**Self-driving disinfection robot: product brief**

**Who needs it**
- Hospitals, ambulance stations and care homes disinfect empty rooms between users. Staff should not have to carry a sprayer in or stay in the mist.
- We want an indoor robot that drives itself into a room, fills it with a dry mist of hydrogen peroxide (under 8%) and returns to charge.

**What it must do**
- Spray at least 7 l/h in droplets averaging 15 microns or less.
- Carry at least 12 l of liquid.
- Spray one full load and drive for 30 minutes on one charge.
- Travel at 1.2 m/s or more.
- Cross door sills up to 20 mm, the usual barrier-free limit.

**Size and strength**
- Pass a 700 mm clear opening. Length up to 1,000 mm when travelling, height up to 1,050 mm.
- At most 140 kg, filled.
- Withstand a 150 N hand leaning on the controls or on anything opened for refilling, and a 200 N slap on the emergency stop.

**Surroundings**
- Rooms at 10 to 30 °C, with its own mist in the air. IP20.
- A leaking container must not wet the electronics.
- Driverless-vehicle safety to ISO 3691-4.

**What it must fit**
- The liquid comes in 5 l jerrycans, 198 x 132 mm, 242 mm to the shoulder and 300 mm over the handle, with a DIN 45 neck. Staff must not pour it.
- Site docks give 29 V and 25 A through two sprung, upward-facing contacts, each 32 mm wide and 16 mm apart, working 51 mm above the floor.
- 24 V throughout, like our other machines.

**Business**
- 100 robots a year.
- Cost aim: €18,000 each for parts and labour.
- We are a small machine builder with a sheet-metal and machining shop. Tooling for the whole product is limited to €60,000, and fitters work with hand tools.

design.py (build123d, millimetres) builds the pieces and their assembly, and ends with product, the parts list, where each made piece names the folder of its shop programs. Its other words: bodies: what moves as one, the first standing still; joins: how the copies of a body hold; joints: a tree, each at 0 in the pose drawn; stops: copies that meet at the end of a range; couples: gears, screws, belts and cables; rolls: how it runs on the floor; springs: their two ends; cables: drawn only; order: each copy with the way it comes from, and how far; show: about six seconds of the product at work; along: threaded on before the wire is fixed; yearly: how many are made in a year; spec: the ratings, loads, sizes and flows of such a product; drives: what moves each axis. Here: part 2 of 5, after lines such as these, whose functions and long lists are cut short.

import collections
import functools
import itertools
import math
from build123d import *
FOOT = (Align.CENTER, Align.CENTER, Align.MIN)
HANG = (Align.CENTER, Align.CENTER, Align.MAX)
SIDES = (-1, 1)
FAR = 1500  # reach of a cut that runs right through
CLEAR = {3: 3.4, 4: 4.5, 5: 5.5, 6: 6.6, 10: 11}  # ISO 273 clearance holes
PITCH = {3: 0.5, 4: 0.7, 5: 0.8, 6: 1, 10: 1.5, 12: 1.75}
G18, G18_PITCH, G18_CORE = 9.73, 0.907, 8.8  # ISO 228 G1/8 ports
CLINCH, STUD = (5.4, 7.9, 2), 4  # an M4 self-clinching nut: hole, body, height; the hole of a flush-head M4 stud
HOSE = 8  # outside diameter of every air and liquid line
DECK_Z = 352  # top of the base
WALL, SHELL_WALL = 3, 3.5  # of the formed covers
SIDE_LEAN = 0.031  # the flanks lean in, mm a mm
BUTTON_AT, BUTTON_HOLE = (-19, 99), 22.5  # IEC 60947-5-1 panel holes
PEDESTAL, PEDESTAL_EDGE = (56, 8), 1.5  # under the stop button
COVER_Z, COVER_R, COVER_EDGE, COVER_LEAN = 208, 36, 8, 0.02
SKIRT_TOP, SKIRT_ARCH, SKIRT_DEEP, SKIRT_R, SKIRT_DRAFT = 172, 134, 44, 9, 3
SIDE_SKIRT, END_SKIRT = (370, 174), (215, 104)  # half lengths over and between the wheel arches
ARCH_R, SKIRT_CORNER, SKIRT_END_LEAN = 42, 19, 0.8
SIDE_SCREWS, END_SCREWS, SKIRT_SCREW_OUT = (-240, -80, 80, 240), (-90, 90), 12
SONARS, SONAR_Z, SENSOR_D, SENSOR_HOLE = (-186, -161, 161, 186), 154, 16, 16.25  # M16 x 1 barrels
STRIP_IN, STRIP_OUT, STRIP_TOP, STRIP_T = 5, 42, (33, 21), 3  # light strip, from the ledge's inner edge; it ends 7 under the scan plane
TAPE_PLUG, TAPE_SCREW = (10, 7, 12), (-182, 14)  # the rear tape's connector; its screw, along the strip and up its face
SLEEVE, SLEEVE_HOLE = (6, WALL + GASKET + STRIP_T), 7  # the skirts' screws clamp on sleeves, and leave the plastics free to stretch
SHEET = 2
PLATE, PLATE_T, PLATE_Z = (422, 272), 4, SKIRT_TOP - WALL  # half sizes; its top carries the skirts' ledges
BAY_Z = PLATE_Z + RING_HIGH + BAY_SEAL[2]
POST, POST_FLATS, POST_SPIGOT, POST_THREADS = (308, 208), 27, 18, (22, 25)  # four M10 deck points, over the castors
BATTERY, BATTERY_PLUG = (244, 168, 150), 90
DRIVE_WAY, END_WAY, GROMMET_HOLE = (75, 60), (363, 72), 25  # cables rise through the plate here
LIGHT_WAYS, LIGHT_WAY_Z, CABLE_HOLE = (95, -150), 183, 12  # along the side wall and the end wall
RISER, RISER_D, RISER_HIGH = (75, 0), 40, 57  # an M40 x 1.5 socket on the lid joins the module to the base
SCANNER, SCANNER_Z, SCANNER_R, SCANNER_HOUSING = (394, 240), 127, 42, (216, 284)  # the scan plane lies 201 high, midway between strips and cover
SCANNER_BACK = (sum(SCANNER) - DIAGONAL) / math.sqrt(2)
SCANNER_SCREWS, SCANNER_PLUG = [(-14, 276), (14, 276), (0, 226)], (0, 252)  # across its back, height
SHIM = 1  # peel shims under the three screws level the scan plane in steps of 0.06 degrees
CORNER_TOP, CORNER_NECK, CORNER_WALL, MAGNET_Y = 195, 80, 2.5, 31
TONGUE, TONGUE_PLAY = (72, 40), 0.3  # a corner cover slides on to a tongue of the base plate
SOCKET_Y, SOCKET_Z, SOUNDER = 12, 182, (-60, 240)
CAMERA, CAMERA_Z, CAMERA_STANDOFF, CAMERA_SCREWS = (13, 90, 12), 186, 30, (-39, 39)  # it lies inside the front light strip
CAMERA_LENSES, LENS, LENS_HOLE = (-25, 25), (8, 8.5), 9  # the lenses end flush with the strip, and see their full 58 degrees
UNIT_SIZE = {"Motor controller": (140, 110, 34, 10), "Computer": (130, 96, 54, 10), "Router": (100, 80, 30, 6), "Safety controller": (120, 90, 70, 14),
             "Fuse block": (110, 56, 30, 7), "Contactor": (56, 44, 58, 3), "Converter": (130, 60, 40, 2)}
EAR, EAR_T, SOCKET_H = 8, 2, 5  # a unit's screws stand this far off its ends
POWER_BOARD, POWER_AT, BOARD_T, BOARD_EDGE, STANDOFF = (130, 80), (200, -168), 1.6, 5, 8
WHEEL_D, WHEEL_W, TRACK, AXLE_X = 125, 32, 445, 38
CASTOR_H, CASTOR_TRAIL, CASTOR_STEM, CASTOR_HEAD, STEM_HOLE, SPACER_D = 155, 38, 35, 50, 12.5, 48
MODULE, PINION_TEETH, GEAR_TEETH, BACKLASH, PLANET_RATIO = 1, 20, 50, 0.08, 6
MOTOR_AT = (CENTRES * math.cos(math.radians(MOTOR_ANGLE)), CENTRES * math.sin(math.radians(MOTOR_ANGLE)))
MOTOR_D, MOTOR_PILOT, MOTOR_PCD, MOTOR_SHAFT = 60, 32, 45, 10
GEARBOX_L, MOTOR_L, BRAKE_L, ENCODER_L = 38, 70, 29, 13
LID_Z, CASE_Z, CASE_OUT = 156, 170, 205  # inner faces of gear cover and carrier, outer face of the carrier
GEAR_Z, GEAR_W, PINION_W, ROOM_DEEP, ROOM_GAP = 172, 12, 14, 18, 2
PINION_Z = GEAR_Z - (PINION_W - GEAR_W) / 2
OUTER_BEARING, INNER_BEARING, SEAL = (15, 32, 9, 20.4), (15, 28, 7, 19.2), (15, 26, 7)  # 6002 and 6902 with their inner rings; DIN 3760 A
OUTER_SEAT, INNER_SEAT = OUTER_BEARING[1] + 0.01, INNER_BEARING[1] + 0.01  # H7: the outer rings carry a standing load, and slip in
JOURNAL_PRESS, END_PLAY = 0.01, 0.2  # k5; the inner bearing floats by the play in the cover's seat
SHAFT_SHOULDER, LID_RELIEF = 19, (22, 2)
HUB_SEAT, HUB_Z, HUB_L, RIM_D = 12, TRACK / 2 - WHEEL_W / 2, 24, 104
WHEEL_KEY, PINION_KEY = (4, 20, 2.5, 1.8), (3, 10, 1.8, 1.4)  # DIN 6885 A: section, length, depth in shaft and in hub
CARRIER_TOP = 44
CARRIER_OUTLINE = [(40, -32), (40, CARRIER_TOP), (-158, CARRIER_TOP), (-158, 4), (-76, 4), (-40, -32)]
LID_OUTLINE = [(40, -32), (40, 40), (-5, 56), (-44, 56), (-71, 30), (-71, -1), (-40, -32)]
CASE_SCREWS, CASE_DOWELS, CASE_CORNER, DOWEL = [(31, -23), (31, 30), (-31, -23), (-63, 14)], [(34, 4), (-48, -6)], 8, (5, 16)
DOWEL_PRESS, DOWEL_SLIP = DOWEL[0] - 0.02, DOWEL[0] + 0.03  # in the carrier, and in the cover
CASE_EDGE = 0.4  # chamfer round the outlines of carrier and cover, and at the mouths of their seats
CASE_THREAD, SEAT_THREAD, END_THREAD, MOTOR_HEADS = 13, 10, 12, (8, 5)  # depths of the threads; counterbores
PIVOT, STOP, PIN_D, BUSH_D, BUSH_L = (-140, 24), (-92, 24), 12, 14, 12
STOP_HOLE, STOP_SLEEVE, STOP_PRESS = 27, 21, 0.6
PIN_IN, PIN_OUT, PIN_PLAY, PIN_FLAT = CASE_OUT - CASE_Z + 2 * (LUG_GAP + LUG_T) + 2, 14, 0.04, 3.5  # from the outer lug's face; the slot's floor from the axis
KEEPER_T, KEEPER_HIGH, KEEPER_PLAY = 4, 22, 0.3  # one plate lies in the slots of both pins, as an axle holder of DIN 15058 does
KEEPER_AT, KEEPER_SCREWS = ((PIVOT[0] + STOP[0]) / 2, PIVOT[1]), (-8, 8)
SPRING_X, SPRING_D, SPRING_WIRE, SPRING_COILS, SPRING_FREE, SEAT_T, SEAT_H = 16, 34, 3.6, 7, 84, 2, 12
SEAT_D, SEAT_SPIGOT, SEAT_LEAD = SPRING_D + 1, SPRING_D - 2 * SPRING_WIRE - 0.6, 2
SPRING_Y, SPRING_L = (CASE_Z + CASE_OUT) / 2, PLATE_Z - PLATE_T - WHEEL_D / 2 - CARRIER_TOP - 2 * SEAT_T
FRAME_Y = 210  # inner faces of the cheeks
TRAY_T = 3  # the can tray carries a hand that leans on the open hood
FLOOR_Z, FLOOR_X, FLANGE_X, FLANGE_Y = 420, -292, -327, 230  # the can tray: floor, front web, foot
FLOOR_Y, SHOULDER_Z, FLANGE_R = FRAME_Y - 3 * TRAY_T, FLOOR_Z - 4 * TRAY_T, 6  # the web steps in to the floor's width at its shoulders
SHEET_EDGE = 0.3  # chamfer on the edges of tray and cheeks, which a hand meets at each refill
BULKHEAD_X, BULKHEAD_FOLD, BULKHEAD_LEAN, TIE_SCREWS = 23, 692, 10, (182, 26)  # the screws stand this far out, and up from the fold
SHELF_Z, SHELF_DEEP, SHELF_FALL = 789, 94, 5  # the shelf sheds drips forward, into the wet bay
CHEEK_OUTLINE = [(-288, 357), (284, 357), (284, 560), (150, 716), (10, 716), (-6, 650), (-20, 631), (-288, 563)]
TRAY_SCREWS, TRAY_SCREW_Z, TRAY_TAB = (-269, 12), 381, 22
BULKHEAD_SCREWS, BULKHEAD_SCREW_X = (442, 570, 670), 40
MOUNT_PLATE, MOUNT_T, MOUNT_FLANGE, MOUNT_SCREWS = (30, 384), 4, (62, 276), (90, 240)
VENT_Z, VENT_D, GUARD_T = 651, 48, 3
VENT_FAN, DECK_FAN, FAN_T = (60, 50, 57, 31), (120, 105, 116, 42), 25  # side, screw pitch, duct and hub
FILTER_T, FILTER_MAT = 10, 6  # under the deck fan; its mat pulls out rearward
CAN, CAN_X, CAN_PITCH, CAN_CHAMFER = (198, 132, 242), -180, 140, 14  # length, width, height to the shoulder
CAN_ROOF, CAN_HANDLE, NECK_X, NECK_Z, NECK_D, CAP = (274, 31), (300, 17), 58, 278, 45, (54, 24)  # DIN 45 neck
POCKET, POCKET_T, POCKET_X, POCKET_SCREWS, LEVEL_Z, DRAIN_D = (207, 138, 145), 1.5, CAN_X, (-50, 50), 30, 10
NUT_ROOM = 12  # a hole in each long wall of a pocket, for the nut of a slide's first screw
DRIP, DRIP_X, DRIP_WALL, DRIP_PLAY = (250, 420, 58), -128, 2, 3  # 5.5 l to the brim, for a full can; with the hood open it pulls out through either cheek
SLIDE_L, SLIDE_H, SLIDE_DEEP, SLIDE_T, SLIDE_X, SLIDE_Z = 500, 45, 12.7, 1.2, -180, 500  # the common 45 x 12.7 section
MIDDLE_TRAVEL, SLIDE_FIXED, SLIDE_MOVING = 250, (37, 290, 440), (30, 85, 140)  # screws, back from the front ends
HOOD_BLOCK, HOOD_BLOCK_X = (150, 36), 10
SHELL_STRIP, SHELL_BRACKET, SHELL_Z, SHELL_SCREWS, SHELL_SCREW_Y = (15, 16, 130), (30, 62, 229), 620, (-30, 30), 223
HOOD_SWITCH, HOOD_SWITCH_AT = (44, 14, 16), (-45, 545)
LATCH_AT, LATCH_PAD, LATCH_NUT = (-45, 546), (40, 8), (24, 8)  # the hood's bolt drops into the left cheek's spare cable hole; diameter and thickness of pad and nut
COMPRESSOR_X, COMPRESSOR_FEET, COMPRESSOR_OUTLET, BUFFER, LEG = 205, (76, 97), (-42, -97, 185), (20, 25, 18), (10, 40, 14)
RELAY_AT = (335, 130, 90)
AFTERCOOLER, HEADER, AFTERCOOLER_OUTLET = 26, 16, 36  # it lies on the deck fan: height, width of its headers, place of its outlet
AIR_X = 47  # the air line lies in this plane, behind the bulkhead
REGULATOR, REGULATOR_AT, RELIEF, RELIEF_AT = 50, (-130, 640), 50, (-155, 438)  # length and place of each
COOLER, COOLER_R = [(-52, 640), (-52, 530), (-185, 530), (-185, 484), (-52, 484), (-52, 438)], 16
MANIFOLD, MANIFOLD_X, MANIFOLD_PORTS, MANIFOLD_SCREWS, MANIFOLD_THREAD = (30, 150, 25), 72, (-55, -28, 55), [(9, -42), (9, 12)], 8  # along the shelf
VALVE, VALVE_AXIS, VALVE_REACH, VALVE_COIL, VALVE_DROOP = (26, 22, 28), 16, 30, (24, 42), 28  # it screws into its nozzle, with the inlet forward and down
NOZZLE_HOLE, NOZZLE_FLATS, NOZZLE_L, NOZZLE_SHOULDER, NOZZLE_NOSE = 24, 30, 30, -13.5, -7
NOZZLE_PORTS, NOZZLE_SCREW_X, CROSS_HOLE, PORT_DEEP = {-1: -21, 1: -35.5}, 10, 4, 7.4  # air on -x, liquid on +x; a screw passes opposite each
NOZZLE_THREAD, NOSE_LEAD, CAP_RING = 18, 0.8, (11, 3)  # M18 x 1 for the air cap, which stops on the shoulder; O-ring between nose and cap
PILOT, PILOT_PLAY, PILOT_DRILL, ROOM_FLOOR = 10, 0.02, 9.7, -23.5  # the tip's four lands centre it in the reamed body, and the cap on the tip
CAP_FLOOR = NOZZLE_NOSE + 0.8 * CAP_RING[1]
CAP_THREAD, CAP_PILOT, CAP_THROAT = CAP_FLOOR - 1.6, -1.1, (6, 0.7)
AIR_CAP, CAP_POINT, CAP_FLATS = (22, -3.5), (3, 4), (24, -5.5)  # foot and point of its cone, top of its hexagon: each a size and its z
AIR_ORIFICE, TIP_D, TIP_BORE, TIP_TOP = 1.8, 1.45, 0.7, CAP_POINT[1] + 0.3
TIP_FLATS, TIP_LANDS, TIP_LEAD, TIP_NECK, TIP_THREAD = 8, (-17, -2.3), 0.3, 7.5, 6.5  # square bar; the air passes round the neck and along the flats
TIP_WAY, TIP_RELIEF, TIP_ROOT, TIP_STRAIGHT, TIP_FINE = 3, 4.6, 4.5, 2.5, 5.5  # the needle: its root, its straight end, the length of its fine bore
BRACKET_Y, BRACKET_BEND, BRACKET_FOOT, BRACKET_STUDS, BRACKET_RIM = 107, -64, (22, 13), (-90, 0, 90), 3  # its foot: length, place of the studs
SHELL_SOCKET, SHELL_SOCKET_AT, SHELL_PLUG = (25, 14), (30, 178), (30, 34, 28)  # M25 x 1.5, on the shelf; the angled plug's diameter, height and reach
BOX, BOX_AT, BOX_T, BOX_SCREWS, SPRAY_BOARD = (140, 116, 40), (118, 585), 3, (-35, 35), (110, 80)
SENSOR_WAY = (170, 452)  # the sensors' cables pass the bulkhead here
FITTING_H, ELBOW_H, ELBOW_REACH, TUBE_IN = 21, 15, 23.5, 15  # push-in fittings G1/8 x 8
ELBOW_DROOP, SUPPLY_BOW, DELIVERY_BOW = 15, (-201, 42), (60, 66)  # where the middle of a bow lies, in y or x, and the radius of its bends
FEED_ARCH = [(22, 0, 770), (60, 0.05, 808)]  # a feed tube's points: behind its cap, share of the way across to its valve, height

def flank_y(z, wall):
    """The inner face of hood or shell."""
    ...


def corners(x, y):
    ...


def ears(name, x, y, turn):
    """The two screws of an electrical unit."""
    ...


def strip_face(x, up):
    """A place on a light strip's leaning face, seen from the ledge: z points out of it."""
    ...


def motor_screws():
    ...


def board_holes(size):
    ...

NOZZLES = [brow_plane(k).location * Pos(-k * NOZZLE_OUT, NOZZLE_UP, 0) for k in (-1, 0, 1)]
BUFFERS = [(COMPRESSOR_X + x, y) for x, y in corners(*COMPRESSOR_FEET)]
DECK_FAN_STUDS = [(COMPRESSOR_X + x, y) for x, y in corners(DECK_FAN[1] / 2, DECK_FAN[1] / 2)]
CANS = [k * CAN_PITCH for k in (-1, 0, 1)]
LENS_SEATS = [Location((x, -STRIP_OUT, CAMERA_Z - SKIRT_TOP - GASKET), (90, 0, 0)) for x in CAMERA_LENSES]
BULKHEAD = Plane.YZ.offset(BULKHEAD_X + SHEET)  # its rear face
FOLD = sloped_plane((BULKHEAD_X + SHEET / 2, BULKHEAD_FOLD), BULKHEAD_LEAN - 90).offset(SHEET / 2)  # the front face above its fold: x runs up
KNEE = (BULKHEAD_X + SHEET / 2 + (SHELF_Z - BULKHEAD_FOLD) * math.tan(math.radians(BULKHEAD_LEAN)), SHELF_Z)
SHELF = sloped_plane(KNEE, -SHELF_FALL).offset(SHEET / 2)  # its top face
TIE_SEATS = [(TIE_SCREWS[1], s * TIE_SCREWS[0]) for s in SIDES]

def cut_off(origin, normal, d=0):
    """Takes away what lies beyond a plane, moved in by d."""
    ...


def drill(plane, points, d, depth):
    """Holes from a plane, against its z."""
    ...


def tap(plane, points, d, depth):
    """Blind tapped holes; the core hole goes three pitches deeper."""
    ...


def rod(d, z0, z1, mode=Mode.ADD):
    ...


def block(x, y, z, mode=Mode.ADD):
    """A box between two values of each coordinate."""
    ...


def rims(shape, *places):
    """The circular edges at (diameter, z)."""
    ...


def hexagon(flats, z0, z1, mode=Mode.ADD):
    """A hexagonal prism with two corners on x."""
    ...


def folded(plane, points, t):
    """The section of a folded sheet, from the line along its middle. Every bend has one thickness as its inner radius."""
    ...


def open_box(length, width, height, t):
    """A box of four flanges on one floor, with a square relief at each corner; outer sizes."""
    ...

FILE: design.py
def make_corner_cover():
    """A black cup like a scanner's foot; z points out from its wing, y up. The plate's tongue takes knocks, and two magnets keep it on."""
    floor, inside = PLATE_Z - PLATE_T - TONGUE_PLAY - CORNER_WALL, CORNER_NECK / 2 - 1
    with BuildPart() as cover:
        for d, mode in ((0, Mode.ADD), (CORNER_WALL, Mode.SUBTRACT)):
            with BuildPart(mode=mode) as body:
                with Locations(Location((0, 0, SCANNER_BACK), (-90, 0, 0))):
                    rod(2 * (SCANNER_R - d), SCANNER_Z + d, CORNER_TOP - d)
                fillet(body.faces().sort_by(Axis.Y)[0].edges(), 10 - d)
                block((d - CORNER_NECK / 2, CORNER_NECK / 2 - d), (floor + d, CORNER_TOP - d), (0, SCANNER_BACK))
        for s in SIDES:  # a magnet's boss, and a rail over the tongue
            block((s * (MAGNET_Y - 8), s * inside), (PLATE_Z + TONGUE_PLAY, CORNER_TOP - 1), (0, 6))
            block((s * MAGNET_Y, s * inside), (PLATE_Z + TONGUE_PLAY, CORNER_TOP - 1), (0, TONGUE[1]))
        chamfer([e for e in cover.edges().filter_by(Axis.X) if e.center().Z < 0.01 and abs(e.center().Y - PLATE_Z + PLATE_T / 2) < PLATE_T / 2 + 2 * TONGUE_PLAY], 0.8)
        drill(Plane.XY.offset(3), [(s * MAGNET_Y, SOCKET_Z) for s in SIDES], 12.3, 3)
    return cover.part


def make_stop_pedestal():
    with BuildPart() as pedestal:
        rod(PEDESTAL[0], 0, PEDESTAL[1])
        chamfer(rims(pedestal.part, PEDESTAL), PEDESTAL_EDGE)
        rod(BUTTON_HOLE, 0, PEDESTAL[1], Mode.SUBTRACT)
    return pedestal.part


def strip_section():
    """The light strip's profile, outward and up from the ledge's inner edge: a foot, and a face that leans back over the LED tape."""
    lean = (STRIP_OUT - STRIP_TOP[0]) / (STRIP_TOP[1] - STRIP_T)
    across = STRIP_T * math.hypot(1, lean)
    return [(STRIP_IN, 0), (STRIP_OUT, 0), (STRIP_OUT, STRIP_T), STRIP_TOP, (STRIP_TOP[0] - across, STRIP_TOP[1]), (STRIP_OUT - across, STRIP_T), (STRIP_IN, STRIP_T)]


def strip_end(size):
    """Half the length of a light strip, at the ledge's inner edge."""
    return size[0] - SKIRT_DEEP * SKIRT_END_LEAN - 2


def light_strip(size, screws, holes=()):
    with BuildPart() as strip:
        with BuildSketch(Plane.YZ):
            Polygon(*[(-out, z) for out, z in strip_section()], align=None)
        extrude(amount=size[0], both=True)
        for s in SIDES:
            cut_off((s * strip_end(size), 0, 0), (s, SKIRT_END_LEAN, 0))
        drill(Plane.XY.offset(STRIP_T), [(x, -SKIRT_SCREW_OUT) for x in screws], SLEEVE_HOLE, STRIP_T)
        for at, d, depth in holes:
            drill(at, [(0, 0)], d, depth)
    return strip.part


def make_side_light():
    return light_strip(SIDE_SKIRT, SIDE_SCREWS)


REAR_LIGHT_HOLES = [(strip_face(*TAPE_SCREW), CLEAR[4], STRIP_T + 1)]
FRONT_LIGHT_HOLES = [(at, LENS_HOLE, STRIP_OUT - STRIP_TOP[0] + STRIP_T) for at in LENS_SEATS]


def make_end_light():
    return light_strip(END_SKIRT, END_SCREWS, REAR_LIGHT_HOLES)


def make_front_light():
    return light_strip(END_SKIRT, END_SCREWS, FRONT_LIGHT_HOLES)


def board(size):
    with BuildPart() as bare:
        with BuildSketch():
            Rectangle(*size)
        extrude(amount=BOARD_T)
        drill(Plane.XY.offset(BOARD_T), board_holes(size), 3.2, BOARD_T)
    return bare.part


def make_power_board():
    return board(POWER_BOARD)


def make_spray_board():
    return board(SPRAY_BOARD)


# ================================================================ drives
def tip_d(teeth):
    return MODULE * (teeth + 2)


def gear_outline(teeth):
    """Involute teeth of 20 degrees, the first on +x."""
    pitch, angle = MODULE * teeth / 2, math.radians(20)
    base, root, tip = pitch * math.cos(angle), pitch - 1.25 * MODULE, pitch + MODULE
    involute = lambda a: math.tan(a) - a
    half = lambda r: (math.pi * MODULE - BACKLASH) / (4 * pitch) + involute(angle) - involute(math.acos(min(1, base / r)))
    low = max(base, root)
    with BuildSketch() as outline:
        with BuildLine():
            for k in range(teeth):
                at = lambda r, turn: (r * math.cos(turn + k * math.tau / teeth), r * math.sin(turn + k * math.tau / teeth))
                for s in SIDES:
                    ThreePointArc(*(at(r, s * half(r)) for r in (low, (low + tip) / 2, tip)))
                    if low > root:
                        Line(at(root, s * half(low)), at(low, s * half(low)))
                ThreePointArc(at(tip, -half(tip)), at(tip, 0), at(tip, half(tip)))
                ThreePointArc(at(root, half(low)), at(root, math.pi / teeth), at(root, math.tau / teeth - half(low)))
        make_face()
    return outline.sketch


def keyway(key, d, z):
    """A key's seat on the +x side of a shaft."""
    with BuildSketch(Plane.YZ.offset(d / 2 - key[2])) as slot:
        with Locations((0, z)):
            SlotOverall(key[1], key[0], rotation=90)
    extrude(slot.sketch, amount=d, mode=Mode.SUBTRACT)


def keyed_bore(key, d, z0, z1):
    rod(d, z0, z1, Mode.SUBTRACT)
    block((0, d / 2 + key[3]), (-key[0] / 2, key[0] / 2), (z0, z1), Mode.SUBTRACT)


def shaft_steps():
    """The wheel shaft's diameters with their ends: inner journal, shoulder, gear, shoulder, outer journal, hub seat."""
    ends = (CASE_Z - INNER_BEARING[2], CASE_Z, GEAR_Z, GEAR_Z + GEAR_W, CASE_Z + ROOM_DEEP, HUB_Z, HUB_Z + HUB_L - 0.5)
    diameters = (INNER_BEARING[0] + JOURNAL_PRESS, SHAFT_SHOULDER, tip_d(GEAR_TEETH), SHAFT_SHOULDER, OUTER_BEARING[0] + JOURNAL_PRESS, HUB_SEAT - 0.02)
    return [(d, *span) for d, span in zip(diameters, itertools.pairwise(ends))]


def make_wheel_shaft():
    inner, _, gear, _, outer, seat = steps = shaft_steps()
    with BuildPart() as shaft:
        extrude(Plane.XY.offset(GEAR_Z) * gear_outline(GEAR_TEETH), amount=GEAR_W, dir=(0, 0, 1))
        for step in steps:
            if step != gear:
                rod(*step)
        chamfer(rims(shaft.part, inner[:2], outer[::2], seat[::2]), 0.5)
        keyway(WHEEL_KEY, HUB_SEAT, HUB_Z + HUB_L / 2)
        tap(Plane.XY.offset(seat[2]), [(0, 0)], 5, END_THREAD)
    return shaft.part


def make_pinion():
    with BuildPart() as pinion:
        extrude(gear_outline(PINION_TEETH), amount=PINION_W, dir=(0, 0, 1))
        keyed_bore(PINION_KEY, MOTOR_SHAFT, 0, PINION_W)
    return pinion.part


def case_outline(points):
    with BuildSketch() as outline:
        Polygon(*points, align=None)
        fillet(outline.vertices(), CASE_CORNER)
    return outline.sketch


def make_left_carrier():
    """Swing arm and gear case in one; the gear room is packed with grease."""
    inner, outer, floor = Plane.XY.offset(CASE_Z), Plane.XY.offset(CASE_OUT), CASE_Z + ROOM_DEEP
    with BuildPart() as carrier:
        extrude(inner * case_outline(CARRIER_OUTLINE), amount=CASE_OUT - CASE_Z, dir=(0, 0, 1))
        chamfer(carrier.faces().filter_by(Plane.XY).edges(), CASE_EDGE)
        for at, teeth in (((0, 0), GEAR_TEETH), (MOTOR_AT, PINION_TEETH)):
            drill(inner.offset(ROOM_DEEP), [at], tip_d(teeth) + 2 * ROOM_GAP, ROOM_DEEP)
        rod(OUTER_SEAT, floor, floor + OUTER_BEARING[2], Mode.SUBTRACT)
        rod(SEAL[1], floor, CASE_OUT, Mode.SUBTRACT)
        drill(outer, [PIVOT], BUSH_D, CASE_OUT - CASE_Z)
        drill(outer, [STOP], STOP_HOLE, CASE_OUT - CASE_Z)
        chamfer(rims(carrier.part, (OUTER_SEAT, floor), (SEAL[1], CASE_OUT), *itertools.product((BUSH_D, STOP_HOLE), (CASE_Z, CASE_OUT))), CASE_EDGE)
        drill(inner.offset(DOWEL[1] / 2), CASE_DOWELS, DOWEL_PRESS, DOWEL[1] / 2)
        drill(inner.offset(DOWEL[1] / 2 + 1), CASE_DOWELS, DOWEL[0] - 0.2, 1)
        tap(Plane.YX.offset(-CASE_Z), [at[::-1] for at in CASE_SCREWS], 5, CASE_THREAD)
        tap(Plane.ZX.offset(CARRIER_TOP), [(SPRING_Y, SPRING_X)], 4, SEAT_THREAD)
    return carrier.part


def make_left_gear_cover():
    face, thick, seat = Plane.XY.offset(CASE_Z), CASE_Z - LID_Z, CASE_Z - INNER_BEARING[2] - END_PLAY
    with BuildPart() as lid:
        extrude(face * case_outline(LID_OUTLINE), amount=thick, dir=(0, 0, -1))
        chamfer(lid.faces().filter_by(Plane.XY).edges(), CASE_EDGE)
        rod(INNER_SEAT, seat, CASE_Z, Mode.SUBTRACT)
        rod(LID_RELIEF[0], seat - LID_RELIEF[1], seat, Mode.SUBTRACT)
        drill(face, [MOTOR_AT], MOTOR_PILOT, thick)
        chamfer(rims(lid.part, (INNER_SEAT, CASE_Z), (MOTOR_PILOT, LID_Z)), CASE_EDGE)
        drill(face, CASE_SCREWS, CLEAR[5], thick)
        drill(face, CASE_DOWELS, DOWEL_SLIP, thick)
        drill(face, motor_screws(), CLEAR[4], thick)
        drill(face, motor_screws(), *MOTOR_HEADS)
    return lid.part


def make_right_carrier():
    with BuildPart() as carrier:
        mirror(make_left_carrier(), Plane.XZ)
    return carrier.part


def make_right_gear_cover():
    with BuildPart() as lid:
        mirror(make_left_gear_cover(), Plane.XZ)
    return lid.part


def make_pivot_pin():
    """The keeper's slot is on +x; the end beyond it gives pliers a hold."""
    d = PIN_D - PIN_PLAY
    with BuildPart() as pin:
        rod(d, -PIN_IN, PIN_OUT)
        chamfer(rims(pin.part, (d, -PIN_IN)), 0.8)
        block((PIN_FLAT, d), (-d, d), (-KEEPER_PLAY / 2, KEEPER_T + KEEPER_PLAY / 2), Mode.SUBTRACT)
    return pin.part


def make_pin_keeper():
    with BuildPart() as keeper:
        with BuildSketch():
            RectangleRounded(STOP[0] - PIVOT[0] - 2 * (PIN_FLAT + KEEPER_PLAY), KEEPER_HIGH, 2)
        extrude(amount=KEEPER_T)
        drill(Plane.XY.offset(KEEPER_T), [(x, 0) for x in KEEPER_SCREWS], CLEAR[4], KEEPER_T)
    return keeper.part


def make_spring_seat():
    with BuildPart() as seat:
        rod(SEAT_D, 0, SEAT_T)
        rod(SEAT_SPIGOT, SEAT_T, SEAT_H)
        chamfer(rims(seat.part, (SEAT_SPIGOT, SEAT_H)), SEAT_LEAD)
        rod(CLEAR[4], 0, SEAT_H, Mode.SUBTRACT)
    return seat.part


def make_spring():
    return ring(SPRING_D - 2 * SPRING_WIRE, SPRING_D, SPRING_L)


# ================================================================ module frame
def side_flanges(z0, z1, x0, x1, t):
    """A channel along x whose flanges lie against the cheeks; z0 is the middle of its web, z1 their edge."""
    y = FRAME_Y - t / 2
    extrude(folded(Plane.YZ.offset(x0), [(-y, z1), (-y, z0), (y, z0), (y, z1)], t), amount=x1 - x0, dir=(1, 0, 0))


def flange_holes(points, t):
    for y in (-FRAME_Y, FRAME_Y - t):
        drill(Plane.XZ.offset(-y), points, CLINCH[0], t)


def folded_can_tray():
    """A foot on the two front deck points, a web, and the floor that the pockets stand on."""
    foot, floor = DECK_Z + TRAY_T / 2, FLOOR_Z - TRAY_T / 2
    with BuildPart() as tray:
        extrude(folded(Plane.XZ, [(FLANGE_X, foot), (FLOOR_X, foot), (FLOOR_X, floor), (BULKHEAD_X, floor)], TRAY_T), amount=FLANGE_Y, both=True)
        for s in SIDES:  # the floor is narrower than the foot, and relieved beside its tabs
            block((FLANGE_X, BULKHEAD_X), (s * FLOOR_Y, s * FLANGE_Y), (SHOULDER_Z, FLOOR_Z), Mode.SUBTRACT)
        fillet(tray.edges().filter_by(Axis.Z).group_by(Axis.X)[0], FLANGE_R)
        for x in TRAY_SCREWS:  # the drip tray passes between these tabs
            side_flanges(floor, TRAY_SCREW_Z - 12, x - TRAY_TAB / 2, x + TRAY_TAB / 2, TRAY_T)
        flange_holes([(x, TRAY_SCREW_Z) for x in TRAY_SCREWS], TRAY_T)
        drill(Plane.XY.offset(DECK_Z + TRAY_T), [(-POST[0], s * POST[1]) for s in SIDES], CLEAR[10], TRAY_T)
        drill(Plane.XY.offset(FLOOR_Z), [(POCKET_X + x, y) for x in POCKET_SCREWS for y in CANS], CLINCH[0], TRAY_T)
        drill(Plane.XY.offset(FLOOR_Z), [(POCKET_X, y) for y in CANS], DRAIN_D, TRAY_T)
    return tray.part


def make_can_tray():
    """The chamfer runs along the foot's front, round its corners and up both ends of the web."""
    with BuildPart() as tray:
        add(folded_can_tray())
        chamfer(tray.edges().sort_by_distance((FLANGE_X, 0, DECK_Z + TRAY_T))[0], SHEET_EDGE)
    return tray.part


def make_pocket():
    with BuildPart() as pocket:
        add(open_box(*POCKET, POCKET_T))
        drill(Plane.XY.offset(POCKET_T), [(x, 0) for x in POCKET_SCREWS], CLEAR[4], POCKET_T)
        drill(Plane.XY.offset(POCKET_T), [(0, 0)], DRAIN_D, POCKET_T)
        drill(Plane.YZ.offset(POCKET[0] / 2), [(0, LEVEL_Z)], SENSOR_HOLE, POCKET_T)
        drill(Plane.XZ.offset(POCKET[1] / 2), [(SLIDE_X + SLIDE_FIXED[0] - POCKET_X, SLIDE_Z - FLOOR_Z)], NUT_ROOM, POCKET[1])
    return pocket.part


def cheek_screws():
    """Where screws pass a cheek into the can tray, the module plate and the bulkhead."""
    return [(x, TRAY_SCREW_Z) for x in (*TRAY_SCREWS, *MOUNT_SCREWS)] + [(BULKHEAD_SCREW_X, z) for z in BULKHEAD_SCREWS]


def switch_screws():
    return [(HOOD_SWITCH_AT[0] + s * (HOOD_SWITCH[0] / 2 - 6), HOOD_SWITCH_AT[1]) for s in SIDES]


def cheek_nuts():
    return [(SLIDE_X + x, SLIDE_Z) for x in SLIDE_FIXED] + switch_screws()


def cheek_blank():
    face = Plane.XY.offset(SHEET)
    with BuildPart() as cheek:
        with BuildSketch() as outline:
            Polygon(*CHEEK_OUTLINE, align=None)
            fillet(outline.vertices(), 5)
            with Locations((DRIP_X, DECK_Z)):  # the drip tray's way out
                RectangleRounded(DRIP[0] + 2 * DRIP_PLAY, 2 * (DRIP[2] + DRIP_PLAY), 5, mode=Mode.SUBTRACT)
        extrude(amount=SHEET, dir=(0, 0, 1))
        drill(face, cheek_screws(), CLEAR[4], SHEET)
        drill(face, cheek_nuts(), CLINCH[0], SHEET)
        drill(face, [HOOD_SWITCH_AT], CABLE_HOLE, SHEET)
    return cheek.part

def make_cheek():
    with BuildPart() as cheek:
        add(cheek_blank())
        chamfer([edge for face in cheek.faces().filter_by(Plane.XY) for edge in face.outer_wire().edges()], SHEET_EDGE)
    return cheek.part


def bulkhead_studs():
    """Fan, control box, regulator and relief valve, as (y, z)."""
    return {"fan": [(y, VENT_Z + z) for y, z in corners(VENT_FAN[1] / 2, VENT_FAN[1] / 2)], "box": [(BOX_AT[0] + y, BOX_AT[1]) for y in BOX_SCREWS],
            "air": [(y + s * (length / 2 + EAR), z - 14) for (y, z), length in ((REGULATOR_AT, REGULATOR), (RELIEF_AT, RELIEF)) for s in SIDES]}


def bracket_line():
    """The middle of the nozzle bracket's sheet, seen from the shelf: the root of its plate, the bend under it, and the foot."""
    plate = [SHELF.to_local_coords((NOZZLES[1] * Pos(0, -(NOZZLE_FLATS + SHEET) / 2, z)).position) for z in (BRACKET_BEND + 4 * SHEET, BRACKET_BEND)]
    return [(at.X, at.Z) for at in plate] + [(plate[1].X + x, SHEET / 2) for x in (0, BRACKET_FOOT[0])]


def bracket_studs():
    return [(bracket_line()[2][0] + BRACKET_FOOT[1], y) for y in BRACKET_STUDS]


def make_bulkhead():
    """It keeps splashes in the can bay; its top is folded back into a shelf for the nozzles and the manifold."""
    x, y, edge = BULKHEAD_X + SHEET / 2, FRAME_Y - SHEET / 2, BULKHEAD_SCREW_X + 12
    back = SHELF.from_local_coords((SHELF_DEEP, 0, -SHEET / 2))
    with BuildPart() as bulkhead:
        extrude(folded(Plane.XZ, [(x, DECK_Z + 5), (x, BULKHEAD_FOLD), KNEE, (back.X, back.Z)], SHEET), amount=FRAME_Y - 3 * SHEET, both=True)
        extrude(folded(Plane.XY.offset(FLOOR_Z + 4), [(edge, -y), (x, -y), (x, y), (edge, y)], SHEET), amount=BULKHEAD_FOLD - FLOOR_Z - 12, dir=(0, 0, 1))
        flange_holes([(BULKHEAD_SCREW_X, z) for z in BULKHEAD_SCREWS], SHEET)
        drill(BULKHEAD, [(0, VENT_Z)], VENT_D, SHEET)
        drill(BULKHEAD, [SENSOR_WAY], GROMMET_HOLE, SHEET)
        drill(BULKHEAD, sum(bulkhead_studs().values(), []), STUD, SHEET)
        drill(FOLD, TIE_SEATS, CLEAR[4], SHEET)
        drill(SHELF, bracket_studs(), STUD, SHEET)
        drill(SHELF, [(MANIFOLD_X, y) for y in MANIFOLD_PORTS], 18, SHEET)
        drill(SHELF, [(MANIFOLD_X + x, y) for x, y in MANIFOLD_SCREWS], CLEAR[4], SHEET)
        drill(SHELF, [SHELL_SOCKET_AT], SHELL_SOCKET[0] + 0.5, SHEET)
    return bulkhead.part


def nozzle_screws(k):
    """Nozzle k's two screws, on its upper face."""
    flip = Plane(NOZZLE_BODIES[k]).x_dir.dot(Plane(NOZZLES[k]).x_dir)
    return [NOZZLES[k] * Location((-s * flip * NOZZLE_SCREW_X, NOZZLE_FLATS / 2, z), (-90, 0, 0)) for s, z in NOZZLE_PORTS.items()]


BRACKET_PLATE = Plane(NOZZLES[1] * Location((0, -NOZZLE_FLATS / 2, 0), (-90, 0, 0)))  # the nozzles lie on it; y runs back from the brow


def make_nozzle_bracket():
    """It carries nozzles and valves, so that they are plumbed and tried in the open, before the shell goes on."""
    half, root = NOZZLE_FLATS / 2 + BRACKET_RIM, -BRACKET_BEND - 4 * SHEET
    front = [tuple(BRACKET_PLATE.to_local_coords((at * Pos(x, 0, NOZZLE_SHOULDER)).position))[:2] for at in NOZZLES for x in (half, -half)]
    with BuildPart() as bracket:
        extrude(folded(Plane(SHELF.location * Plane.XZ.location), bracket_line(), SHEET), amount=BRACKET_Y, both=True)
        with BuildSketch(BRACKET_PLATE):
            Polygon(*front, (-BRACKET_Y, root), (BRACKET_Y, root), align=None)
            with Locations((-half, 0)):  # room for the middle valve
                RectangleRounded(VALVE[2] + 4, 2 * (root - 8), 3, align=(Align.MAX, Align.CENTER), mode=Mode.SUBTRACT)
        extrude(amount=SHEET, dir=-BRACKET_PLATE.z_dir)
        drill(BRACKET_PLATE, [tuple(BRACKET_PLATE.to_local_coords(at.position))[:2] for k in range(3) for at in nozzle_screws(k)], CLINCH[0], SHEET)
        drill(SHELF.offset(SHEET), bracket_studs(), CLEAR[4], SHEET)
    return bracket.part


def make_module_plate():
    top = Plane.XY.offset(DECK_Z + MOUNT_T)
    with BuildPart() as plate:
        with BuildSketch(top) as outline:
            with Locations((sum(MOUNT_PLATE) / 2, 0)):
                RectangleRounded(MOUNT_PLATE[1] - MOUNT_PLATE[0], 2 * (FRAME_Y - 3 * MOUNT_T), 8)
            with Locations((POST[0], 0)):  # ears on the rear deck points
                RectangleRounded(40, 2 * POST[1] + 36, 8)
        extrude(amount=-MOUNT_T)
        side_flanges(DECK_Z + MOUNT_T / 2, TRAY_SCREW_Z + 12, *MOUNT_FLANGE, MOUNT_T)
        flange_holes([(x, TRAY_SCREW_Z) for x in MOUNT_SCREWS], MOUNT_T)
        drill(top, [(POST[0], s * POST[1]) for s in SIDES], CLEAR[10], MOUNT_T)
        drill(top, BUFFERS, CLEAR[6], MOUNT_T)
        drill(top, [RISER], RISER_D + 8, MOUNT_T)
        drill(top, [(COMPRESSOR_X, 0)], DECK_FAN[2], MOUNT_T)
        drill(top, ears("Contactor", *RELAY_AT) + DECK_FAN_STUDS, STUD, MOUNT_T)
    return plate.part


def make_shell_bracket():
    front, back, out = SHELL_BRACKET
    with BuildPart() as bracket:
        extrude(folded(Plane.XY, [(front, SHEET / 2), (back - SHEET / 2, SHEET / 2), (back - SHEET / 2, out - FRAME_Y - SHEET)], SHEET), amount=SHELL_STRIP[2] / 2, both=True)
        drill(Plane.XZ, [(BULKHEAD_SCREW_X, z - SHELL_Z) for z in BULKHEAD_SCREWS[1:]], CLEAR[4], SHEET)
        drill(Plane.YZ.offset(back), [(SHELL_SCREW_Y - FRAME_Y - SHEET, z) for z in SHELL_SCREWS], CLEAR[4], SHEET)
    return bracket.part


def strip_holes():
    """The shell strip's holes as (y, z); the strip leans with the flank that its face y = 0 is bonded to."""
    flank = Pos(0, flank_y(SHELL_Z, SHELL_WALL)) * Rot(math.degrees(math.atan(SIDE_LEAN)), 0, 0)
    return [tuple((flank.inverse() * Pos(0, SHELL_SCREW_Y, z)).position)[1:] for z in SHELL_SCREWS]


def make_shell_strip():
    with BuildPart() as strip:
        Box(*SHELL_STRIP, align=(Align.CENTER, Align.MAX, Align.CENTER))
        drill(Plane.YZ.offset(SHELL_STRIP[0] / 2), strip_holes(), 5, SHELL_STRIP[0])
    return strip.part


def block_section():
    """The hood block's wedge, between the slide and the hood's leaning flank, as (y, z)."""
    half = HOOD_BLOCK[1] / 2
    return [(0, -half), *((flank_y(SLIDE_Z + z, WALL) - FRAME_Y - SHEET - SLIDE_DEEP, z) for z in (-half, half)), (0, half)]


def block_holes():
    return [x - HOOD_BLOCK_X - HOOD_BLOCK[0] / 2 for x in SLIDE_MOVING]


def make_hood_block():
    with BuildPart() as wedge:
        with BuildSketch(Plane.YZ):
            Polygon(*block_section(), align=None)
        extrude(amount=HOOD_BLOCK[0] / 2, both=True)
        drill(Plane.XZ, [(x, 0) for x in block_holes()], 5, 20)
    return wedge.part


def make_latch_pad():
    """It spreads the bolt's pull over the hood's thin flank."""
    return ring(SENSOR_HOLE, *LATCH_PAD)


# ================================================================ air and liquid
def port(plane, depth=PORT_DEEP + 1.5 * G18_PITCH):
    """A G1/8 port."""
    drill(plane, [(0, 0)], G18, PORT_DEEP)
    drill(plane, [(0, 0)], G18_CORE, depth)


def make_manifold():
    """Its top lies on z = 0. One end takes the air, the other the pressure sensor."""
    length, high = MANIFOLD[1:]
    with BuildPart() as manifold:
        Box(*MANIFOLD, align=HANG)
        for s in SIDES:
            port(Plane((0, s * length / 2, -high / 2), z_dir=(0, s, 0)), length / 2)
        for y in MANIFOLD_PORTS:
            port(Plane((0, y, 0)), high / 2)
        tap(Plane.XY, MANIFOLD_SCREWS, 4, MANIFOLD_THREAD)
    return manifold.part


def cooler_path():
    """The cooling coil's corners as (y, z), from the regulator's inlet to the relief valve's outlet."""
    return [(REGULATOR_AT[0] + REGULATOR / 2 - TUBE_IN, REGULATOR_AT[1]), *COOLER, (RELIEF_AT[0] + RELIEF / 2 - TUBE_IN, RELIEF_AT[1])]


def tube(path, bore=6):
    with BuildPart() as swept:
        with BuildSketch(Plane(path @ 0, z_dir=path % 0)):
            Circle(HOSE / 2)
            Circle(bore / 2, mode=Mode.SUBTRACT)
        sweep(path=path)
    return swept.part


def make_cooling_coil():
    with BuildLine() as line:
        FilletPolyline(*cooler_path(), radius=COOLER_R)
    return tube(line.wire())


def drill_point(d, z):
    """What the 118 degree point of a drill leaves above z."""
    with Locations((0, 0, z)):
        Cone(d / 2, 0, 0.3 * d, align=FOOT, mode=Mode.SUBTRACT)


def make_nozzle_body():
    """Each port is drilled through to the axis: the air's into the chamber round the tip, the liquid's into the way under it."""
    with BuildPart() as body:
        with Locations((0, 0, NOZZLE_SHOULDER)):
            Box(NOZZLE_FLATS, NOZZLE_FLATS, NOZZLE_L, align=HANG)
        rod(NOZZLE_THREAD - 1.5, NOZZLE_SHOULDER, NOZZLE_SHOULDER + 2)
        rod(NOZZLE_THREAD, NOZZLE_SHOULDER + 2, NOZZLE_NOSE)
        chamfer(rims(body.part, (NOZZLE_THREAD, NOZZLE_NOSE)), NOSE_LEAD)
        rod(PILOT, TIP_LANDS[0] - 1, NOZZLE_NOSE, Mode.SUBTRACT)
        rod(PILOT_DRILL, ROOM_FLOOR, NOZZLE_NOSE, Mode.SUBTRACT)
        rod(6, ROOM_FLOOR - TIP_THREAD - 1.5, ROOM_FLOOR, Mode.SUBTRACT)
        rod(6 - PITCH[6], NOZZLE_PORTS[1] - 3, ROOM_FLOOR, Mode.SUBTRACT)
        for s, z in NOZZLE_PORTS.items():
            side = Plane((s * NOZZLE_FLATS / 2, 0, z), z_dir=(s, 0, 0))
            port(side)
            drill(side, [(0, 0)], CROSS_HOLE, NOZZLE_FLATS / 2)
            drill(Plane.XZ.offset(NOZZLE_FLATS / 2), [(-s * NOZZLE_SCREW_X, z)], CLEAR[4], NOZZLE_FLATS)
    return body.part


def tip_profile():
    """The fluid tip as (diameter, z), from its mouth over the needle to the end of the lands."""
    land = PILOT - PILOT_PLAY
    return [(TIP_D, TIP_TOP), (TIP_D, TIP_TOP - TIP_STRAIGHT), (TIP_ROOT, TIP_TOP - TIP_FINE), (TIP_ROOT, TIP_LANDS[1]),
            (land - 2 * TIP_LEAD, TIP_LANDS[1]), (land, TIP_LANDS[1] - TIP_LEAD), (land, TIP_LANDS[0])]


def make_fluid_tip():
    """The liquid leaves it in the middle of the air jet. PTFE tape on its thread keeps the air out of the liquid."""
    foot = ROOM_FLOOR - TIP_THREAD
    with BuildPart() as tip:
        with BuildSketch(Plane.XZ):
            Polygon((0, TIP_TOP), *[(d / 2, z) for d, z in tip_profile()], (0, TIP_LANDS[0]), align=None)
        revolve()
        Box(TIP_FLATS, TIP_FLATS, FAR, mode=Mode.INTERSECT)
        rod(TIP_NECK, ROOM_FLOOR, TIP_LANDS[0])
        rod(TIP_RELIEF, ROOM_FLOOR - 2, ROOM_FLOOR)
        rod(6, foot, ROOM_FLOOR - 2)
        chamfer(rims(tip.part, (6, foot)), 0.6)
        rod(TIP_WAY, foot, TIP_TOP - TIP_FINE, Mode.SUBTRACT)
        drill_point(TIP_WAY, TIP_TOP - TIP_FINE)
        rod(TIP_BORE, foot, TIP_TOP, Mode.SUBTRACT)
    return tip.part


def make_air_cap():
    """The cone that shows on the brow. It screws down to the body's shoulder, which sets the O-ring's squeeze and the tip's stand-out."""
    (d, foot), (point_d, top) = AIR_CAP, CAP_POINT
    with BuildPart() as cap:
        with Locations((0, 0, foot)):
            Cone(d / 2, point_d / 2, top - foot, align=FOOT)
        rod(d, CAP_FLATS[1], foot)
        hexagon(CAP_FLATS[0], NOZZLE_SHOULDER, CAP_FLATS[1])
        for bore, end in ((NOZZLE_THREAD, CAP_THREAD), (NOZZLE_THREAD - 1, CAP_FLOOR), (PILOT, CAP_PILOT - 0.5), (PILOT_DRILL, CAP_PILOT), CAP_THROAT, (AIR_ORIFICE, top)):
            rod(bore, NOZZLE_SHOULDER, end, Mode.SUBTRACT)
        drill_point(*CAP_THROAT)
    return cap.part


def hose(start, end, *through, into=(TUBE_IN, TUBE_IN), bore=6):
    """A hose between two push-in mouths; each is a location whose z points out of it."""
    a, b = Plane(start), Plane(end)
    with BuildLine() as line:
        Line(a.offset(-into[0]).origin, a.offset(2).origin)
        Spline(a.offset(2).origin, *through, b.offset(2).origin, tangents=(a.z_dir, -b.z_dir))
        Line(b.offset(2).origin, b.offset(-into[1]).origin)
    return tube(line.wire(), bore)


def bowed_hose(start, end, middle, radius):
    """A hose in a U between two mouths that both face -x, or both -y."""
    a, b = Plane(start), Plane(end)
    turn = lambda plane: plane.offset(-middle - plane.origin.dot(plane.z_dir)).origin
    with BuildLine() as line:
        FilletPolyline(a.offset(-TUBE_IN).origin, turn(a), turn(b), b.offset(-TUBE_IN).origin, radius=radius)
    return tube(line.wire())


def nozzle_port(k, s, way):
    """The air (-1) or liquid (1) port of nozzle k; x is the way that its fitting is swivelled to."""
    out, way = Plane(NOZZLE_BODIES[k]).x_dir * s, Vector(way)
    return Plane((NOZZLE_BODIES[k] * Pos(s * NOZZLE_FLATS / 2, 0, NOZZLE_PORTS[s])).position, x_dir=way - out * way.dot(out), z_dir=out).location


def mouth(elbow):
    return elbow * Location((ELBOW_REACH, 0, ELBOW_H), (0, 90, 0))


NOZZLE_BODIES = [at * Rot(0, 0, turn) for at, turn in zip(NOZZLES, (0, 180, 180))]  # the outer ones take their air from the middle
ELBOWS = [nozzle_port(k, -1, (1, 0, -math.tan(math.radians(ELBOW_DROOP)))) for k in range(3)]
VALVES = [nozzle_port(k, 1, (-1, 0, -math.tan(math.radians(VALVE_DROOP)))) for k in range(3)]
VALVE_INLET = Location((VALVE_REACH, 0, VALVE_AXIS), (0, 90, 0))
MANIFOLD_TOP = SHELF.location * Pos(MANIFOLD_X, 0, -SHEET)
MANIFOLD_ENDS = [MANIFOLD_TOP * Location((0, s * MANIFOLD[1] / 2, -MANIFOLD[2] / 2), (-s * 90, 0, 0)) for s in SIDES]
COMPRESSOR = Pos(COMPRESSOR_X, 0, DECK_Z + MOUNT_T + LEG[1] + BUFFER[1])
FAN_TOP = Pos(COMPRESSOR_X, 0, DECK_Z + MOUNT_T + FILTER_T + FAN_T)
HEADER_Y = (DECK_FAN[0] + HEADER) / 2
AFTERCOOLER_PORTS = [Location((-DECK_FAN[0] / 2, -HEADER_Y, AFTERCOOLER / 2), (0, -90, 0)), Location((AFTERCOOLER_OUTLET, -HEADER_Y - HEADER / 2, AFTERCOOLER / 2), (90, 0, 0))]
CAN_Z = FLOOR_Z + POCKET_T


def make_air_hose(k):
    return hose(MANIFOLD_TOP * Pos(0, MANIFOLD_PORTS[k], FITTING_H), mouth(ELBOWS[k]))


def make_supply_hose():
    y, z = REGULATOR_AT
    return bowed_hose(Location((AIR_X, y - REGULATOR / 2, z), (90, 0, 0)), MANIFOLD_ENDS[0] * Pos(0, 0, FITTING_H), *SUPPLY_BOW)


def make_delivery_hose():
    """One wide bow, which also lets the compressor move on its buffers."""
    return bowed_hose(COMPRESSOR * Location(COMPRESSOR_OUTLET, (0, -90, 0)), FAN_TOP * AFTERCOOLER_PORTS[0] * Pos(0, 0, TUBE_IN), *DELIVERY_BOW)


def make_cooler_hose():
    return hose(FAN_TOP * AFTERCOOLER_PORTS[1] * Pos(0, 0, TUBE_IN), Location((AIR_X + 22, RELIEF_AT[0] - 12, RELIEF_AT[1]), (0, 90, 0)))


def make_feed_tube(k):
    """From a strainer on the can's floor, up through the cap, and in an arch under the brow to its valve."""
    x, y, top, inlet = CAN_X + NECK_X, CANS[k], CAN_Z + NECK_Z + CAP[1], VALVES[k] * VALVE_INLET
    arch = [(x + back, y + share * (inlet.position.Y - y), z) for back, share, z in FEED_ARCH]
    with BuildPart() as line:
        add(hose(Pos(x, y, top), inlet, *arch, into=(top - CAN_Z - 12, 12), bore=5))
        with Locations((x, y, CAN_Z + 8)):
            rod(16, 0, 24)
            rod(5, 0, 24, Mode.SUBTRACT)
    return line.part


# ================================================================ standard parts
BUTTON_HEADS = {3: (5.7, 1.65, 2), 4: (7.6, 2.2, 2.5), 5: (9.5, 2.75, 3), 10: (17.5, 5.5, 6)}  # ISO 7380: head, its height, key
LOCK_NUTS = {4: (7, 3.2, 5), 6: (10, 5.2, 7)}  # ISO 10511: flats, height of the hexagon and in all
CAP_HEADS = {4: (7, 3), 5: (8.5, 4)}  # ISO 4762: head, key


def ring(inner, outer, length):
    with BuildPart() as part:
        rod(outer, 0, length)
        rod(inner, 0, length, Mode.SUBTRACT)
    return part.part


def make_button_screw(d, length):
    head, high, key = BUTTON_HEADS[d]
    with BuildPart() as screw:
        with BuildSketch(Plane.XZ):
            with BuildLine():
                Polyline((0.65 * key, high), (0, high), (0, -length), (0.38 * d, -length), (d / 2, 0.12 * d - length), (d / 2, 0), (head / 2, 0), (head / 2, 0.15 * high))
                RadiusArc((0.65 * key, high), (head / 2, 0.15 * high), 0.6 * head)
            make_face()
        revolve()
        hexagon(key, 0.4 * high, high, Mode.SUBTRACT)
    return screw.part


def make_cap_screw(d, length):
    head, key = CAP_HEADS[d]
    with BuildPart() as screw:
        rod(head, 0, d)
        rod(d, -length, 0)
        chamfer(rims(screw.part, (head, d), (d, -length)), 0.1 * d)
        hexagon(key, d / 2, d, Mode.SUBTRACT)
    return screw.part


def make_lock_nut(d):
    flats, body, high = LOCK_NUTS[d]
    with BuildPart() as nut:
        hexagon(flats, 0, body)
        rod(0.9 * flats, body, high)
        rod(d, 0, high, Mode.SUBTRACT)
    return nut.part


def make_clinch_nut():
    with BuildPart() as nut:
        rod(CLINCH[1], 0, CLINCH[2])
        rod(CLINCH[0], -0.9, 0)
        rod(4, -0.9, CLINCH[2], Mode.SUBTRACT)
    return nut.part


def make_stud(length):
    """Its head is pressed flush into the sheet, whose far face is z = 0."""
    with BuildPart() as stud:
        rod(STUD, 0, length)
    return stud.part


def make_o_ring(bore, cord):
    with BuildPart() as seal:
        Torus((bore + cord) / 2, cord / 2)
    return seal.part


def make_insert():
    with BuildPart() as insert:
        rod(5, -8, 0)
        rod(4, -8, 0, Mode.SUBTRACT)
    return insert.part


def make_pin(d, length, edge):
    """A dowel or a disc magnet."""
    with BuildPart() as pin:
        rod(d, 0, length)
        chamfer(pin.edges().filter_by(GeomType.CIRCLE), edge)
    return pin.part


def make_key(key):
    """It stands on z = 0 and runs along x."""
    with BuildPart() as part:
        with BuildSketch():
            SlotOverall(key[1], key[0])
        extrude(amount=key[0])
    return part.part


def make_circlip(d, groove):
    with BuildPart() as clip:
        with BuildSketch():
            with Locations((-0.4, 0)):
                Circle(groove / 2 + 1.4)
            with Locations(*[(groove / 2 + 1.2, s * 2.2) for s in SIDES]):
                Circle(1.9)
                Circle(0.75, mode=Mode.SUBTRACT)
            Circle(groove / 2, mode=Mode.SUBTRACT)
            Rectangle(d, 1, align=(Align.MIN, Align.CENTER), mode=Mode.SUBTRACT)
        extrude(amount=1)
    return clip.part


def make_bush():
    with BuildPart() as bush:
        rod(20, 0, 1)
        rod(BUSH_D, 1 - BUSH_L, 0)
        rod(PIN_D, -BUSH_L, 1, Mode.SUBTRACT)
    return bush.part


def make_seal():
    bore, outer, width = SEAL
    with BuildPart() as seal:
        add(ring(*SEAL))
        add(ring(bore + 3, outer - 3, width - 2), mode=Mode.SUBTRACT)
    return seal.part


def make_grommet(hole, panel, wall=4):
    """It is pushed in from the panel's face, z = 0, until its lip snaps out behind."""
    with BuildPart() as grommet:
        rod(hole + 6, 0, 3)
        rod(hole, -panel, 0)
        with Locations((0, 0, -panel)):
            Cone(hole / 2 - 1, hole / 2 + 0.8, 3, align=HANG)
        rod(hole - 2 * wall, -panel - 3, 3, Mode.SUBTRACT)
    return grommet.part


def make_standoff(d, flats, length, stud, deep):
    with BuildPart() as standoff:
        hexagon(flats, 0, length)
        rod(d, -stud, 0)
        rod(d, length - deep, length, Mode.SUBTRACT)
    return standoff.part


# thread, flats, length, stud, depth of the tapped end
STANDOFFS = {"Standoff": (3, 5.5, STANDOFF, 6, 6), "Camera standoff": (3, 5.5, CAMERA_STANDOFF, 6, 7), "Lid standoff": (4, 7, BAY_Z - PLATE_Z, 6, 9),
             "Compressor leg": (6, *LEG, BUFFER[2] + 2)}


def make_buffer():
    d, high, stud = BUFFER
    with BuildPart() as buffer:
        rod(d, 0, high)
        rod(6, -stud, high + stud)
    return buffer.part


def make_fitting():
    with BuildPart() as fitting:
        rod(G18, -6, 0)
        hexagon(14, 0, 5)
        rod(13.8, 5, FITTING_H)
        rod(6, -6, FITTING_H, Mode.SUBTRACT)
        rod(HOSE, FITTING_H - TUBE_IN, FITTING_H, Mode.SUBTRACT)
    return fitting.part


def make_elbow():
    with BuildPart() as elbow:
        rod(G18, -6, 0)
        hexagon(13, 0, 5)
        rod(12, 5, ELBOW_H)
        with Locations(mouth(Location())):
            rod(15, -ELBOW_REACH - 7.5, 0)
            rod(HOSE, -TUBE_IN, 0, Mode.SUBTRACT)
            rod(6, -ELBOW_REACH - 3.5, 0, Mode.SUBTRACT)
        rod(5.6, -6, ELBOW_H, Mode.SUBTRACT)
    return elbow.part


# ================================================================ bought units of the base
def make_castor_head():
    with BuildPart() as head:
        rod(CASTOR_HEAD, -8, 0)
        fillet(rims(head.part, (CASTOR_HEAD, 0)), 1)
        rod(12, -18, CASTOR_STEM)
        rod(18, -21, -18)
        chamfer(rims(head.part, (12, CASTOR_STEM)), 1)
    return head.part


CASTOR_AXLE = Location((CASTOR_TRAIL, 0, WHEEL_D / 2 - CASTOR_H), (90, 0, 0))


def make_castor_fork():
    """A shroud over the wheel, and two legs with a hollow throat and a round back."""
    inner, outer, axle, boss, head = WHEEL_W / 2 + 2, WHEEL_W / 2 + 7, WHEEL_D / 2 - CASTOR_H, 21, (56, -46)
    with BuildPart() as fork:
        with BuildSketch(Plane.XZ):
            with BuildLine():
                Polyline((18, -18), (-12, -18), (-12, head[1]), (-8, head[1]))
                RadiusArc((-8, head[1]), (CASTOR_TRAIL - boss, -71), 25)
                Line((CASTOR_TRAIL - boss, -71), (CASTOR_TRAIL - boss, axle))
                ThreePointArc((CASTOR_TRAIL - boss, axle), (CASTOR_TRAIL, axle - boss), (CASTOR_TRAIL + boss, axle))
                TangentArc((CASTOR_TRAIL + boss, axle), (18, -18), tangent=(0, 1))
            make_face()
        extrude(amount=outer, both=True)
        rod(head[0], head[1], -8.1)
        fillet(rims(fork.part, (head[0], -8.1)), 4)
        with Locations(CASTOR_AXLE):
            rod(WHEEL_D + 6, -inner, inner, Mode.SUBTRACT)
        rod(12.1, -26, 0, Mode.SUBTRACT)
        rod(19, -26, -17.9, Mode.SUBTRACT)
        with Locations(CASTOR_AXLE):
            rod(8, -outer, outer)
            for s in SIDES:
                rod(15, s * outer, s * (outer + 0.8))
    return fork.part


def make_castor_wheel():
    with BuildPart() as wheel:
        Cylinder(WHEEL_D / 2, WHEEL_W)
        fillet(wheel.edges().filter_by(GeomType.CIRCLE), 9)
        for s in SIDES:  # the groove between tyre and thread guard
            rod(WHEEL_D - 28, s * (WHEEL_W / 2 - 2), s * WHEEL_W, Mode.SUBTRACT)
            rod(WHEEL_D - 32, 0, s * (WHEEL_W / 2 + 0.5))
        Cylinder(10, WHEEL_W + 3.8)
        Cylinder(4.05, FAR, mode=Mode.SUBTRACT)
    return wheel.part


def make_wheel_hub():
    with BuildPart() as hub:
        rod(RIM_D, 0, WHEEL_W)
        rod(RIM_D - 10, 0, 10, Mode.SUBTRACT)
        rod(RIM_D - 10, 18, WHEEL_W, Mode.SUBTRACT)
        rod(32, 0, HUB_L)
        keyed_bore(WHEEL_KEY, HUB_SEAT, 0, HUB_L)
    return hub.part


def make_tyre():
    with BuildPart() as tyre:
        add(ring(RIM_D, WHEEL_D, WHEEL_W))
        fillet(rims(tyre.part, (WHEEL_D, 0), (WHEEL_D, WHEEL_W)), 4)
    return tyre.part


# The gear motor: z = 0 is its flange, and it reaches inward along -z.
MOTOR_Z, BRAKE_Z, ENCODER_Z = -GEARBOX_L, -GEARBOX_L - MOTOR_L, -GEARBOX_L - MOTOR_L - BRAKE_L
PINION_SEAT = PINION_Z - LID_Z


def make_gearbox():
    with BuildPart() as case:
        rod(MOTOR_D, MOTOR_Z, 0)
        rod(MOTOR_PILOT - 0.03, 0, 3)
        rod(MOTOR_D - 12, MOTOR_Z, -14, Mode.SUBTRACT)
        rod(14.05, MOTOR_Z, 3, Mode.SUBTRACT)
        with PolarLocations(MOTOR_PCD / 2, 4):
            rod(4, -9, 0, Mode.SUBTRACT)
    return case.part


def make_gearbox_output():
    """Planet carrier and output shaft."""
    top = PINION_SEAT + PINION_W
    with BuildPart() as output:
        rod(MOTOR_D - 13, MOTOR_Z + 0.1, -14.1)
        rod(14, -14.1, PINION_SEAT)
        rod(MOTOR_SHAFT - 0.01, PINION_SEAT, top + 2.5)
        rod(MOTOR_SHAFT, top, top + 1.1, Mode.SUBTRACT)
        rod(9.6, top, top + 1.1)
        rod(9.5, MOTOR_Z, MOTOR_Z + 15, Mode.SUBTRACT)
        keyway(PINION_KEY, MOTOR_SHAFT, PINION_SEAT + PINION_W / 2)
    return output.part


def make_stator():
    with BuildPart() as stator:
        rod(MOTOR_D, BRAKE_Z, MOTOR_Z)
        chamfer(stator.edges().filter_by(GeomType.CIRCLE), 1)
        rod(31, BRAKE_Z + 9, MOTOR_Z - 9, Mode.SUBTRACT)
        rod(8.05, BRAKE_Z, MOTOR_Z, Mode.SUBTRACT)
    return stator.part


def make_rotor():
    """Magnets, the shaft with its sun wheel, and the brake's disc."""
    with BuildPart() as rotor:
        rod(8, ENCODER_Z - 4, MOTOR_Z + 14)
        rod(30, BRAKE_Z + 9.1, MOTOR_Z - 9.1)
        rod(40, BRAKE_Z - 5.1, BRAKE_Z - 0.1)
    return rotor.part


def make_brake():
    with BuildPart() as brake:
        rod(56, ENCODER_Z, BRAKE_Z)
        rod(42, BRAKE_Z - 5.2, BRAKE_Z, Mode.SUBTRACT)
        rod(10, ENCODER_Z, BRAKE_Z, Mode.SUBTRACT)
    return brake.part


def make_encoder():
    with BuildPart() as encoder:
        rod(40, ENCODER_Z - ENCODER_L, ENCODER_Z)
        fillet(rims(encoder.part, (40, ENCODER_Z - ENCODER_L)), 2)
        rod(10, ENCODER_Z - 5, ENCODER_Z, Mode.SUBTRACT)
    return encoder.part


def make_battery():
    with BuildPart() as battery:
        Box(*BATTERY, align=FOOT)
        fillet(battery.edges(), 5)
        block((-BATTERY_PLUG - 12, -BATTERY_PLUG + 12), (-18, 18), (BATTERY[2], BATTERY[2] + SOCKET_H))
        block((60, 100), (-45, 45), (BATTERY[2] - 18, BATTERY[2]), Mode.SUBTRACT)
        block((76, 84), (-45, 45), (BATTERY[2] - 6, BATTERY[2]))  # handle
    return battery.part


def socket_rows(name):
    return 1 + (UNIT_SIZE[name][3] > 10)


def sockets(name):
    length, rows = UNIT_SIZE[name][0], socket_rows(name)
    count = UNIT_SIZE[name][3] // rows
    return [((k - (count - 1) / 2) * length / (count + 0.5), 16 * row - 8 * (rows - 1)) for row in range(rows) for k in range(count)]


def make_unit(name):
    """An electrical unit with two ears, and one or two rows of keyed sockets on its top."""
    (length, width, high, count), rows = UNIT_SIZE[name], socket_rows(name)
    with BuildPart() as unit:
        Box(length, width, high, align=FOOT)
        fillet(unit.edges().filter_by(Axis.Z), 4)
        Box(length + 4 * EAR - 2, 24, EAR_T, align=FOOT)
        drill(Plane.XY.offset(EAR_T), ears(name, 0, 0, 0), CLEAR[4], EAR_T)
        with Locations(*[(x, y, high) for x, y in sockets(name)]):
            Box(min(length * rows / count - 3, 24), 12, SOCKET_H, align=FOOT)
        with Locations(*[(0, s * y, high) for s in SIDES for y in range(6 + 8 * rows, width // 2 - 4, 8)]):
            Box(length - 16, 2, 3, align=FOOT)  # ribs
    return unit.part


def make_scanner():
    """It hangs upside down: the window is under the cover's rim. z points out from its wing, y up."""
    r, housing = SCANNER_R, SCANNER_HOUSING
    with BuildPart() as scanner:
        with BuildSketch(Plane.XY.offset(SCANNER_BACK)) as half:
            Polygon((0, SCANNER_Z), (r, SCANNER_Z), (r, SCANNER_Z + 26), (r - 5, SCANNER_Z + 29), (r + 2, COVER_Z), (r + 2, housing[1]), (0, housing[1]), align=None)
            fillet(half.vertices().group_by(Axis.Y)[0].sort_by(Axis.X)[-1], 10)
        revolve(axis=Axis((0, 0, SCANNER_BACK), (0, 1, 0)))
        block((-32, 32), housing, (SHIM, SCANNER_BACK))
        drill(Plane.XY.offset(SHIM + 8), SCANNER_SCREWS, 5, 8)
    return scanner.part


def make_camera():
    """z = 0 is its back."""
    deep, long, high = CAMERA
    with BuildPart() as camera:
        with BuildSketch():
            RectangleRounded(long, high, 3)
        extrude(amount=deep)
        with Locations(*[(x, 0) for x in CAMERA_LENSES]):
            rod(LENS[0], deep, deep + LENS[1])
        drill(Plane.XY.offset(7), [(x, 0) for x in CAMERA_SCREWS], 3, 7)
    return camera.part
